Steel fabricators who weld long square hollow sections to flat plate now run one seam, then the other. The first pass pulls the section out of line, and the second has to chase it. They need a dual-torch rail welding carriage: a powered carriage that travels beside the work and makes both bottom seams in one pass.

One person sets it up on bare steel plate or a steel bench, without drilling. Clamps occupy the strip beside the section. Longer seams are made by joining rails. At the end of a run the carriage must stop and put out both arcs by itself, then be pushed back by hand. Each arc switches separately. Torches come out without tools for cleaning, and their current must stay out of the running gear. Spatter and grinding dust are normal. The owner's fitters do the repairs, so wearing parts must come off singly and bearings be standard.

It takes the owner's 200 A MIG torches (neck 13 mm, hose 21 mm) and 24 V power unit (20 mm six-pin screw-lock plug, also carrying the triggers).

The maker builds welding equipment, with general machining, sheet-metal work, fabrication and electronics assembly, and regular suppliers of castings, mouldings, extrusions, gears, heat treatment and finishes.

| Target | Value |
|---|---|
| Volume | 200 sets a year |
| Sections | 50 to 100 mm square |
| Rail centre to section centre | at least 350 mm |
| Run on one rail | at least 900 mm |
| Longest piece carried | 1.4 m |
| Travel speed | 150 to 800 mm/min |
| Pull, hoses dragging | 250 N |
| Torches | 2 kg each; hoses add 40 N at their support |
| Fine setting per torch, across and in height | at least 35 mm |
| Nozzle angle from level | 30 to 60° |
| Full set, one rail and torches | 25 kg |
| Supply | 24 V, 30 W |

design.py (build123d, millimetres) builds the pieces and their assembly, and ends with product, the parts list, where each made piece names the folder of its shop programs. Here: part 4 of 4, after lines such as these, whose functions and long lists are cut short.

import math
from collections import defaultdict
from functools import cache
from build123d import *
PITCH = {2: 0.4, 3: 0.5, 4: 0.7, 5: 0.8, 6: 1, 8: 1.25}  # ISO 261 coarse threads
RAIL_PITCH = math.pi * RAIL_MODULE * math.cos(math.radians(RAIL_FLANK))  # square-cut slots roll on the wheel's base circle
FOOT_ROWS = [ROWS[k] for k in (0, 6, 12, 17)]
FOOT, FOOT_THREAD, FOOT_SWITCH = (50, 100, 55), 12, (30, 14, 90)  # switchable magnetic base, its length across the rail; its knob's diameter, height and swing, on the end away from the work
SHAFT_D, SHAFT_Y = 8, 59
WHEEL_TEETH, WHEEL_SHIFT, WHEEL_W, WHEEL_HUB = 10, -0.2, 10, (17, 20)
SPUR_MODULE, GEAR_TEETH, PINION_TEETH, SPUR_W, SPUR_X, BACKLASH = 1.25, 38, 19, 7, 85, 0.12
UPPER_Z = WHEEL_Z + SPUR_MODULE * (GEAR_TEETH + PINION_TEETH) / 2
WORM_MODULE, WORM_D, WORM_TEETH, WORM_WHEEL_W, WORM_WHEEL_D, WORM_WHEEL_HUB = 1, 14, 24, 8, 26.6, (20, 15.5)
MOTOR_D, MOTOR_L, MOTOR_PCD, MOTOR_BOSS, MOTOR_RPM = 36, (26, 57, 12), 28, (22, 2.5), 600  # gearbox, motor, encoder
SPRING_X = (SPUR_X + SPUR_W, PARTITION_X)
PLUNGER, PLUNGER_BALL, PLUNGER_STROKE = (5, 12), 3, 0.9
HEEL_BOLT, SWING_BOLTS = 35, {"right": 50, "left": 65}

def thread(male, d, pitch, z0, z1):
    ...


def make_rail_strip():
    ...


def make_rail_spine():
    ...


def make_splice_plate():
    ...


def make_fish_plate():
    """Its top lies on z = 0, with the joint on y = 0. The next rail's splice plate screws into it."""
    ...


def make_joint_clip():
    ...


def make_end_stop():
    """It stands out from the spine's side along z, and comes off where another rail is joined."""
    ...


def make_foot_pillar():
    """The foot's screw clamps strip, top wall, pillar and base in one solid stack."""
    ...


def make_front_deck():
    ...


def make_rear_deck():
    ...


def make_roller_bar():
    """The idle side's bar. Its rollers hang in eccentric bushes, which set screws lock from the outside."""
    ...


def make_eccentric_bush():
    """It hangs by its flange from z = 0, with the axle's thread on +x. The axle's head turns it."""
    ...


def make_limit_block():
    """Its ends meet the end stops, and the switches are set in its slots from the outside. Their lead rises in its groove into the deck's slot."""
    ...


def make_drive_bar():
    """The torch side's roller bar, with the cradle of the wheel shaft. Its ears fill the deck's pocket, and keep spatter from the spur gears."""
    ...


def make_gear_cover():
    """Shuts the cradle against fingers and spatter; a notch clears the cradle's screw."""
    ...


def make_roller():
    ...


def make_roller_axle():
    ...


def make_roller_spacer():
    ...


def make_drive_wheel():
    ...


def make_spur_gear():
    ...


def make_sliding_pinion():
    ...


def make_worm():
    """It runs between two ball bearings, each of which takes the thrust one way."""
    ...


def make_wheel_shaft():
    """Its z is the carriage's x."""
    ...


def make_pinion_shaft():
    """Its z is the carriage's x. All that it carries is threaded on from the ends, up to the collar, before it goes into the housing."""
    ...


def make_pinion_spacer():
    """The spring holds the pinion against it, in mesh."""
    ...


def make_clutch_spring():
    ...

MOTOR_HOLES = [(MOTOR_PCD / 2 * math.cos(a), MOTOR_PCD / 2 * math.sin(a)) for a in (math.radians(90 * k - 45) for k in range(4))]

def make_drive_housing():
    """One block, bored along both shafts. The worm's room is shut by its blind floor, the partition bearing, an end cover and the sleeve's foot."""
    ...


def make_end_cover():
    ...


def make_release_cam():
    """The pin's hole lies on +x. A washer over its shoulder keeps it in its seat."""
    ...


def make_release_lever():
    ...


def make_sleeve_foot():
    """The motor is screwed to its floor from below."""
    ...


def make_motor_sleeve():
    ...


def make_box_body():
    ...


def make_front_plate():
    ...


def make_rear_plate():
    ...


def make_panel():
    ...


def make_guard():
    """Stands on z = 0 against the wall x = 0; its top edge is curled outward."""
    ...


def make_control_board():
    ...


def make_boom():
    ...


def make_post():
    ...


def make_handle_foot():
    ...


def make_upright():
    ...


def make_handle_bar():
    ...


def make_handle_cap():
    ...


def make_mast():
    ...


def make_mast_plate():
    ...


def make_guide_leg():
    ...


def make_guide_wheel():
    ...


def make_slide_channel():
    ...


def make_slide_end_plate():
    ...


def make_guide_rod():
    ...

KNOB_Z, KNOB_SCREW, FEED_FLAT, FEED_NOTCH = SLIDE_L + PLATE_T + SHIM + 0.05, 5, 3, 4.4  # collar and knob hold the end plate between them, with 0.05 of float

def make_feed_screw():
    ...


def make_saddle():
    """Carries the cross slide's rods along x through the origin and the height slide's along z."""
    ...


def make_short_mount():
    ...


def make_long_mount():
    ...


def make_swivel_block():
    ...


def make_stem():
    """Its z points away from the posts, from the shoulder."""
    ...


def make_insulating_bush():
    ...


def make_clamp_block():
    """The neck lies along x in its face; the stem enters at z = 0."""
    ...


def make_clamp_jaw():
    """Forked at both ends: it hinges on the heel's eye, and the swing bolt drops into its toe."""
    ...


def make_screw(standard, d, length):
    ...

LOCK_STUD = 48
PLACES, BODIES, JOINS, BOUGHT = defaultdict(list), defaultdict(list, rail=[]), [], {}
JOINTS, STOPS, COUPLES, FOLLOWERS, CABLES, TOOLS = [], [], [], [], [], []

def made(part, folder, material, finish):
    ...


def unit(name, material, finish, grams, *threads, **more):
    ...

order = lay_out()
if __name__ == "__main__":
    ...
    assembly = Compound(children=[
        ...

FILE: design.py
        *[place * make_screw("ISO10642", 6, 20) for place in PLACES["Countersunk screw M6x20"]],  # Countersunk screw M6x20
        *[place * make_screw("ISO7045", 3, 6) for place in PLACES["Pan screw M3x6"]],  # Pan screw M3x6
        *[place * make_screw("ISO7045", 3, 8) for place in PLACES["Pan screw M3x8"]],  # Pan screw M3x8
        *[place * make_screw("ISO7045", 4, 6) for place in PLACES["Pan screw M4x6"]],  # Pan screw M4x6
        *[place * make_screw("ISO7045", 4, 10) for place in PLACES["Pan screw M4x10"]],  # Pan screw M4x10
        *[place * make_screw("ISO7045", 5, 12) for place in PLACES["Pan screw M5x12"]],  # Pan screw M5x12
        *[place * make_screw("ISO7045", 5, 8) for place in PLACES["Pan screw M5x8"]],  # Pan screw M5x8
        *[place * make_screw("ISO4026", 4, 4) for place in PLACES["Set screw M4x4"]],  # Set screw M4x4
        *[place * make_screw("ISO4026", 4, 6) for place in PLACES["Set screw M4x6"]],  # Set screw M4x6
        *[place * make_screw("ISO4026", 4, 10) for place in PLACES["Set screw M4x10"]],  # Set screw M4x10
        *[place * make_screw("ISO4026", 8, 20) for place in PLACES["Set screw M8x20"]],  # Set screw M8x20
    ])

    product = {
        "name": "Twin-torch rail welding carriage",
        "yearly": 200,
        "pieces": {
            "Rail strip": made(make_rail_strip(), "rail_strip", "spring steel", "zinc steel"),
            "Rail spine": made(make_rail_spine(), "rail_spine", "aluminium 6063-T6", "aluminium"),
            "Splice plate": made(make_splice_plate(), "splice_plate", "steel DC01", "zinc steel"),
            "Fish plate": made(make_fish_plate(), "fish_plate", "aluminium 6061-T6", "aluminium"),
            "Joint clip": made(make_joint_clip(), "joint_clip", "steel DC01", "zinc steel"),
            "End stop": made(make_end_stop(), "end_stop", "aluminium 6061-T6", "aluminium"),
            "Foot pillar": made(make_foot_pillar(), "foot_pillar", "aluminium 6061-T6", "aluminium"),
            "Front deck": made(make_front_deck(), "front_deck", "aluminium 6063-T6", "aluminium"),
            "Rear deck": made(make_rear_deck(), "rear_deck", "aluminium 6063-T6", "aluminium"),
            "Roller bar": made(make_roller_bar(), "roller_bar", "aluminium 6061-T6", "aluminium"),
            "Eccentric bush": made(make_eccentric_bush(), "eccentric_bush", "steel C45", "blackened steel"),
            "Limit block": made(make_limit_block(), "limit_block", "aluminium 6061-T6", "aluminium"),
            "Drive bar": made(make_drive_bar(), "drive_bar", "aluminium 6061-T6", "aluminium"),
            "Gear cover": made(make_gear_cover(), "gear_cover", "steel DC01", "zinc steel"),
            "Roller": made(make_roller(), "roller", "case-hardening steel 16MnCr5", "blackened steel"),
            "Roller axle": made(make_roller_axle(), "roller_axle", "steel C45", "blackened steel"),
            "Roller spacer": made(make_roller_spacer(), "roller_spacer", "brass C360", "brass"),
            "Drive wheel": made(make_drive_wheel(), "drive_wheel", "steel C45", "blackened steel"),
            "Spur gear": made(make_spur_gear(), "spur_gear", "steel C45", "blackened steel"),
            "Sliding pinion": made(make_sliding_pinion(), "sliding_pinion", "steel C45", "blackened steel"),
            "Worm": made(make_worm(), "worm", "case-hardening steel 16MnCr5", "steel"),
            "Wheel shaft": made(make_wheel_shaft(), "wheel_shaft", "steel C45", "blackened steel"),
            "Pinion shaft": made(make_pinion_shaft(), "pinion_shaft", "steel C45", "steel"),
            "Pinion spacer": made(make_pinion_spacer(), "pinion_spacer", "brass C360", "brass"),
            "Clutch spring": made(make_clutch_spring(), "clutch_spring", "spring steel", "steel"),
            "Drive housing": made(make_drive_housing(), "drive_housing", "aluminium 6061-T6", "aluminium"),
            "End cover": made(make_end_cover(), "end_cover", "steel DC01", "zinc steel"),
            "Release cam": made(make_release_cam(), "release_cam", "stainless steel 303", "stainless steel"),
            "Release lever": made(make_release_lever(), "release_lever", "stainless steel 303", "stainless steel"),
            "Sleeve foot": made(make_sleeve_foot(), "sleeve_foot", "aluminium 6061-T6", "aluminium"),
            "Motor sleeve": made(make_motor_sleeve(), "motor_sleeve", "aluminium 6061-T6", "aluminium"),
            "Box body": made(make_box_body(), "box_body", "aluminium 6063-T6", "aluminium"),
            "Front plate": made(make_front_plate(), "front_plate", "aluminium 5052-H32", "aluminium"),
            "Rear plate": made(make_rear_plate(), "rear_plate", "aluminium 5052-H32", "aluminium"),
            "Panel": made(make_panel(), "panel", "aluminium 5052-H32", "#d9b416 paint"),
            "Guard": made(make_guard(), "guard", "stainless steel 304", "stainless steel"),
            "Control board": made(make_control_board(), "control_board", "FR4", "green plastic"),
            "Boom": made(make_boom(), "boom", "aluminium 6063-T6", "aluminium"),
            "Post": made(make_post(), "post", "aluminium 6063-T6", "aluminium"),
            "Handle foot": made(make_handle_foot(), "handle_foot", "aluminium 6061-T6", "#1560b8 paint"),
            "Upright": made(make_upright(), "upright", "aluminium 6061-T6", "#1560b8 paint"),
            "Handle bar": made(make_handle_bar(), "handle_bar", "aluminium 6061-T6", "aluminium"),
            "Handle cap": made(make_handle_cap(), "handle_cap", "aluminium 6061-T6", "aluminium"),
            "Mast": made(make_mast(), "mast", "aluminium 6061-T6", "aluminium"),
            "Mast plate": made(make_mast_plate(), "mast_plate", "stainless steel 304", "stainless steel"),
            "Guide leg": made(make_guide_leg(), "guide_leg", "aluminium 6061-T6", "aluminium"),
            "Guide wheel": made(make_guide_wheel(), "guide_wheel", "stainless steel 303", "stainless steel"),
            "Slide channel": made(make_slide_channel(), "slide_channel", "aluminium 6063-T6", "aluminium"),
            "Slide end plate": made(make_slide_end_plate(), "slide_end_plate", "aluminium 6061-T6", "aluminium"),
            "Guide rod": made(make_guide_rod(), "guide_rod", "hardened shaft steel", "steel"),
            "Feed screw": made(make_feed_screw(), "feed_screw", "stainless steel 303", "stainless steel"),
            "Saddle": made(make_saddle(), "saddle", "brass C360", "nickel"),
            "Short mount": made(make_short_mount(), "short_mount", "aluminium 6061-T6", "aluminium"),
            "Long mount": made(make_long_mount(), "long_mount", "aluminium 6061-T6", "aluminium"),
            "Swivel block": made(make_swivel_block(), "swivel_block", "aluminium 6061-T6", "aluminium"),
            "Stem": made(make_stem(), "stem", "stainless steel 303", "stainless steel"),
            "Insulating bush": made(make_insulating_bush(), "insulating_bush", "phenolic laminate", "#9a5426 plastic"),
            "Clamp block": made(make_clamp_block(), "clamp_block", "aluminium 6061-T6", "aluminium"),
            "Clamp jaw": made(make_clamp_jaw(), "clamp_jaw", "aluminium 6061-T6", "aluminium"),
            "Magnetic base": unit("switchable magnetic base 100 x 50 x 55, M8, 1200 N", "steel", "#4a3f3d paint", 1690, thread(False, 8, PITCH[8], FOOT[2], FOOT[2] - FOOT_THREAD)),
            "Magnetic base switch": unit("switchable magnetic base 100 x 50 x 55, M8, 1200 N", "ABS", "black plastic", 10),
            "Worm wheel": unit("throated bronze worm wheel, module 1, 24 teeth, for a one-start worm of 14, bore 12 with keyway", "phosphor bronze", "bronze", 43),
            "Nut M2": {"bought": "ISO4032 M2"},
            "Nut M5": {"bought": "ISO4032 M5"},
            "Lock nut M6": {"bought": "ISO7040 M6"},
            "Washer M2": {"bought": "ISO7089 M2"},
            "Washer M6": {"bought": "ISO7089 M6"},
            "Large washer M4": unit("large or penny washer ISO7093 M4, 12 x 1, zinc steel", "steel", "zinc steel", 0.77),
            "Shim ring 8x14": unit("shim ring 8 x 14 x 0.5, steel, DIN 988", "steel strip, cold rolled", "steel", 0.41),
            "Shim ring 15x21": unit("shim ring 15 x 21 x 0.5, steel, DIN 988", "steel strip, cold rolled", "steel", 0.67),
            "Shim ring 22x30": unit("shim ring 22 x 30 x 0.5, steel, DIN 988", "steel strip, cold rolled", "steel", 1.28),
            "Slot nut M4": unit("T-slot nut for profile, slot 6, M4, steel", "steel", "zinc steel", 6, thread(False, 4, PITCH[4], 0.9, -5)),
            "Slot nut M5": unit("T-slot nut for profile, slot 6, M5, steel", "steel", "zinc steel", 6, thread(False, 5, PITCH[5], 0.9, -5)),
            "Slot nut M6": unit("T-slot nut for profile, slot 6, M6, steel", "steel", "zinc steel", 6, thread(False, 6, PITCH[6], 0.9, -5)),
            "Dowel 4x18": {"bought": "ISO2338 4x18"},
            "Dowel 4x24": {"bought": "ISO2338 4x24"},
            "Dowel 4x30": {"bought": "ISO2338 4x30"},
            "Dowel 5x10": {"bought": "ISO2338 5x10"},
            "Dowel 5x20": {"bought": "ISO2338 5x20"},
            "Stop pin": unit("hardened dowel pin 6 m6 x 16, steel, ISO 8734", "hardened steel, 60 HRC", "ground steel", 3.55),
            **{f"Eye bolt M5x{length}": unit(f"swing eye bolt DIN 444 LB M5 x {length}, steel", "steel", "zinc steel", round(3 + 0.125 * length, 1), thread(True, 5, PITCH[5], -8, -length)) for length in (HEEL_BOLT, *SWING_BOLTS.values())},
            "Key 2x2x10": unit("parallel key DIN6885 A 2 x 2 x 10, steel C45", "steel C45", "steel", 0.3),
            "Key 2x2x20": unit("parallel key DIN6885 A 2 x 2 x 20, steel C45", "steel C45", "steel", 0.6),
            "Key 4x4x16": unit("parallel key DIN6885 A 4 x 4 x 16, steel C45", "steel C45", "steel", 1.9),
            "Circlip": unit("shaft circlip DIN 471 8 x 0.8, groove 7.6 x 0.9", "spring steel", "blackened steel", 0.24, flexible=True),
            "Bearing 626 inner ring": {"bought": "BEARING 626"},
            "Bearing 626 outer ring": {"bought": "BEARING 626"},
            "Bearing 688 inner ring": {"bought": "BEARING 688"},
            "Bearing 688 outer ring": {"bought": "BEARING 688"},
            "Bearing 6001 inner ring": {"bought": "BEARING 6001"},  # 2RS, with rubber seals
            "Bearing 6001 outer ring": {"bought": "BEARING 6001"},
            "Bearing 6802 inner ring": {"bought": "BEARING 6802"},  # 2RS, with rubber seals
            "Bearing 6802 outer ring": {"bought": "BEARING 6802"},
            "Bearing F688 inner ring": unit("flanged ball bearing F688-2Z, 8 x 16 x 5", "bearing steel", "steel", 1.4),
            "Bearing F688 outer ring": unit("flanged ball bearing F688-2Z, 8 x 16 x 5", "bearing steel", "steel", 3),
            "Gear motor": unit("planetary gear motor 36 mm, 24 V 30 W, 600 rpm, 0.32 N m, encoder, keyed shaft", "steel", "zinc steel", 380, *[{"male": False, "d": 3, "pitch": 0.5, "from": [x, y, 0], "to": [x, y, -7]} for x, y in MOTOR_HOLES]),
            "Gear motor shaft": unit("planetary gear motor 36 mm, 24 V 30 W, 600 rpm, 0.32 N m, encoder, keyed shaft", "steel C45", "steel", 11),
            "Ball plunger": unit("ball plunger M5 x 12, slot, steel, 6 to 12 N", "mild steel", "blackened steel", 1.4, thread(True, PLUNGER[0], PITCH[5], -PLUNGER[1], 0)),
            "Plunger ball": unit("ball plunger M5 x 12, slot, steel, 6 to 12 N", "hardened steel", "steel", 0.11),
            "Limit switch": unit("subminiature microswitch with lever, 20 x 10, 5 A, solder", "pbt", "black plastic", 1.3),
            "Limit switch lugs": unit("subminiature microswitch with lever, 20 x 10, 5 A, solder", "brass", "silver-plated", 0.28),
            "Limit switch lever": unit("subminiature microswitch with lever, 20 x 10, 5 A, solder", "stainless steel 301", "stainless steel", 0.15),
            "Grommet": unit("rubber grommet for a 5 mm hole, 5 x 3, 1.5 mm panel", "rubber", "black rubber", 0.19, flexible=True),
            "Cable bush": unit("round spacer M4 x 8, bore 4.3, outside 8, nylon", "pa6", "natural white nylon", 0.33),
            "Cable gland": unit("brass cable gland M8 with bend guard, cable 3 to 5 mm", "brass", "nickel", 10, thread(True, 8, 1.25, 0, -5)),
            "Supply socket": unit("rear-mounted screw-lock panel socket GX20-6, 7 A", "zinc", "nickel", 14, thread(True, 20, 1, 0, 13)),
            "Supply socket nut": unit("panel nut M20 x 1", "brass", "nickel", 2.4, thread(False, 20, 1, 0, 2)),
            "Socket cap": unit("rubber dust cap for GX20 socket", "rubber", "black rubber", 3),
            "Motor socket": unit("rear-mounted screw-lock panel socket GX12-6, 3 A", "zinc", "nickel", 5, thread(True, 12, 1, 0, 9.5)),
            "Motor socket nut": unit("panel nut M12 x 1", "brass", "nickel", 1, thread(False, 12, 1, 0, 2)),
            "Motor plug": unit("GX aviation plug GX12-6, 6 contacts, 5 mm cable, 125 V, 3 A", "zinc", "nickel", 12, thread(False, 12, 1, 4.5, 9.5)),
            "Toggle switch": unit("miniature lever toggle switch, M6 bush, three positions, 3 A 250 V", "brass", "nickel", 3.5, thread(True, 6, 0.75, 0, 9)),
            "Toggle lever": unit("miniature lever toggle switch, M6 bush, three positions, 3 A 250 V", "brass", "chrome", 0.9),
            "Bush nut M6": unit("panel nut M6 x 0.75", "brass", "nickel", 0.5, thread(False, 6, 0.75, 0, 2)),
            "Bush nut M7": unit("panel nut M7 x 0.75", "brass", "nickel", 0.8, thread(False, 7, 0.75, 0, 2)),
            "Potentiometer": unit("panel potentiometer 10k linear, 16 mm can, M7 bush, solder lugs", "steel", "zinc steel", 6.5, thread(True, 7, 0.75, 0, 7)),
            "Potentiometer shaft": unit("panel potentiometer 10k linear, 16 mm can, M7 bush, solder lugs", "aluminium", "aluminium", 1.6),
            "Speed knob": unit("control knob for shaft 6 mm knurled 18T, 13 x 12, grey", "ABS", "light grey plastic", 1.5),
            "Power lamp": unit("panel indicator lamp 6 mm, LED, 5 V DC, red", "brass", "#d8281e plastic", 2, thread(True, 6, 0.75, 0, -11)),
            "Run lamp": unit("panel indicator lamp 6 mm, LED, 5 V DC, clear", "brass", "nickel", 2, thread(True, 6, 0.75, 0, -11)),
            "Foam grip": unit("foam handle grip 22 x 30 x 89", "foam", "#2b2a2e rubber", 9),
            "Feed knob": unit("lobed hand knob 45, bore 8, with M4 set screw hole", "bakelite", "black plastic", 38, {"male": False, "d": 4, "pitch": 0.7, "from": [9, 0, KNOB_SCREW], "to": [4, 0, KNOB_SCREW]}),
            "Lock knob": unit("star knob 42, M6x48 stud", "bakelite", "black plastic", 36, thread(True, 6, 1, 0, -LOCK_STUD)),
            "Clamp knob": unit("star knob 32, M5 threaded bush, through", "bakelite", "black plastic", 13, thread(False, 5, PITCH[5], 0, 12)),
            "Torch neck": unit("MIG torch 200 A with hose and plug", "copper", "black rubber", 70),
            "Torch nozzle": unit("MIG torch 200 A with hose and plug", "copper", "chrome", 60),
            "Torch grip": unit("MIG torch 200 A with hose and plug", "PA6-GF30", "#c42a48 plastic", 180),
            "Torch spring guard": unit("MIG torch 200 A with hose and plug", "spring steel", "black plastic", 60),
            "Red torch plug": unit("torch hose plug with bend guard", "PA6", "#b03048 plastic", 160),
            "Black torch plug": unit("torch hose plug with bend guard", "PA6", "black plastic", 160),
            "Plug guard": unit("torch hose plug with bend guard", "PA6", "black plastic", 20),
            "Corner bracket": unit("die-cast corner bracket with locating tabs for 30 mm profile, slot 6", "aluminium A380", "#8e9094 paint", 22),
            "Sample bar": unit("sample workpiece: 20 x 20 aluminium profile, 620 long", "aluminium 6063-T6", "aluminium", 400, prop=True),
            "Cord hook": unit("wire hook for 5 mm elastic cord", "steel", "zinc steel", 7),
            **BOUGHT,
        },
        "bodies": dict(BODIES),
        "joins": JOINS,
        "joints": JOINTS,
        "stops": STOPS,
        "couples": COUPLES,
        "followers": FOLLOWERS,
        "springs": [{"copy": "Clutch spring-1", "from": ["sliding pinion", [SPRING_X[0], SHAFT_Y, UPPER_Z]], "to": ["pinion shaft", [SPRING_X[1], SHAFT_Y, UPPER_Z]]}],
        # 600 rpm through 24 : 1 and 38 : 19 gives 890 mm/min. The motor's rated 1.3 A would pull 540 N; the driver's limit of 0.94 A keeps it to 380
        "drives": [{"joint": "travel", "by": ["Gear motor-1", "Gear motor shaft-1"], "rated": 250, "peak": 380, "speed": round(MOTOR_RPM / WORM_TEETH * PINION_TEETH / GEAR_TEETH * WHEEL_TEETH * RAIL_PITCH / 60, 1)}],
        "tools": TOOLS,
        # 24 V, 1.1 A at most: supply socket, J1, fuse F1 (2 A), power toggle (J4; it is the stop, and cuts motor and triggers), diode D1.
        #   Motor, limited to 0.94 A: H-bridge U3, J2 (JST PH, 2 A) pins 1 and 2, motor socket, motor lead. No brake: the worm holds.
        #   Torch triggers: dry contacts of K1 and K2, J1 pins 3 to 6, supply socket.
        # 5 V, 60 mA: regulator U1. Controller U2; encoder on J2 pins 3 to 6 by the motor lead; speed knob, direction and arc toggles and lamps on J3.
        #   Limit switches: each is normally closed, in series with one side of the direction toggle, by the four-core lead and J6. An open one reads as stop,
        #   and the other direction still drives off it. The controller keeps K1 and K2 closed only while it reads a direction, so a limit ends both arcs too.
        # Welding current, gas and wire stay inside the two bought torches and their hoses; the insulating bushes keep the current off the carriage.
        "cables": CABLES,
        "order": order,
        "stands": False,  # the boom overhangs the feet, so the rail needs a steel bench under it
        "mounted": [f"Magnetic base-{k + 1}" for k in range(len(FOOT_ROWS))] + ["Sample bar-1"],
        "show": [{"move": {"right height": 6, "left height": 12, "right cross": 15, "left cross": 15, "right angle": 12, "left angle": 12, "power": 12, "speed": 90, "direction": -12}, "seconds": 1},
                 {"move": {"travel": -20}, "seconds": 0.5},
                 {"move": {"right height": 0, "left height": 0, "right cross": 0, "left cross": 0, "right angle": 0, "left angle": 0, "direction": 0}, "seconds": 0.8},
                 {"move": {"left arc": 12, "right arc": 12, "direction": 12}, "seconds": 0.2},
                 {"move": {"travel": 440}, "seconds": 3.5, "steady": True},
                 {"move": {"left arc": 0, "right arc": 0, "direction": 0}, "seconds": 0.2},
                 {"move": {"right post": 40, "left post": 40}, "seconds": 0.6}],
        "spec": {"grams": 19000, "volts": 24, "watts": 30, "loads": [{"on": "Mast plate-1", "newtons": 40, "way": [0, 0, -1]}]},  # the hoses hang on the mast
    }
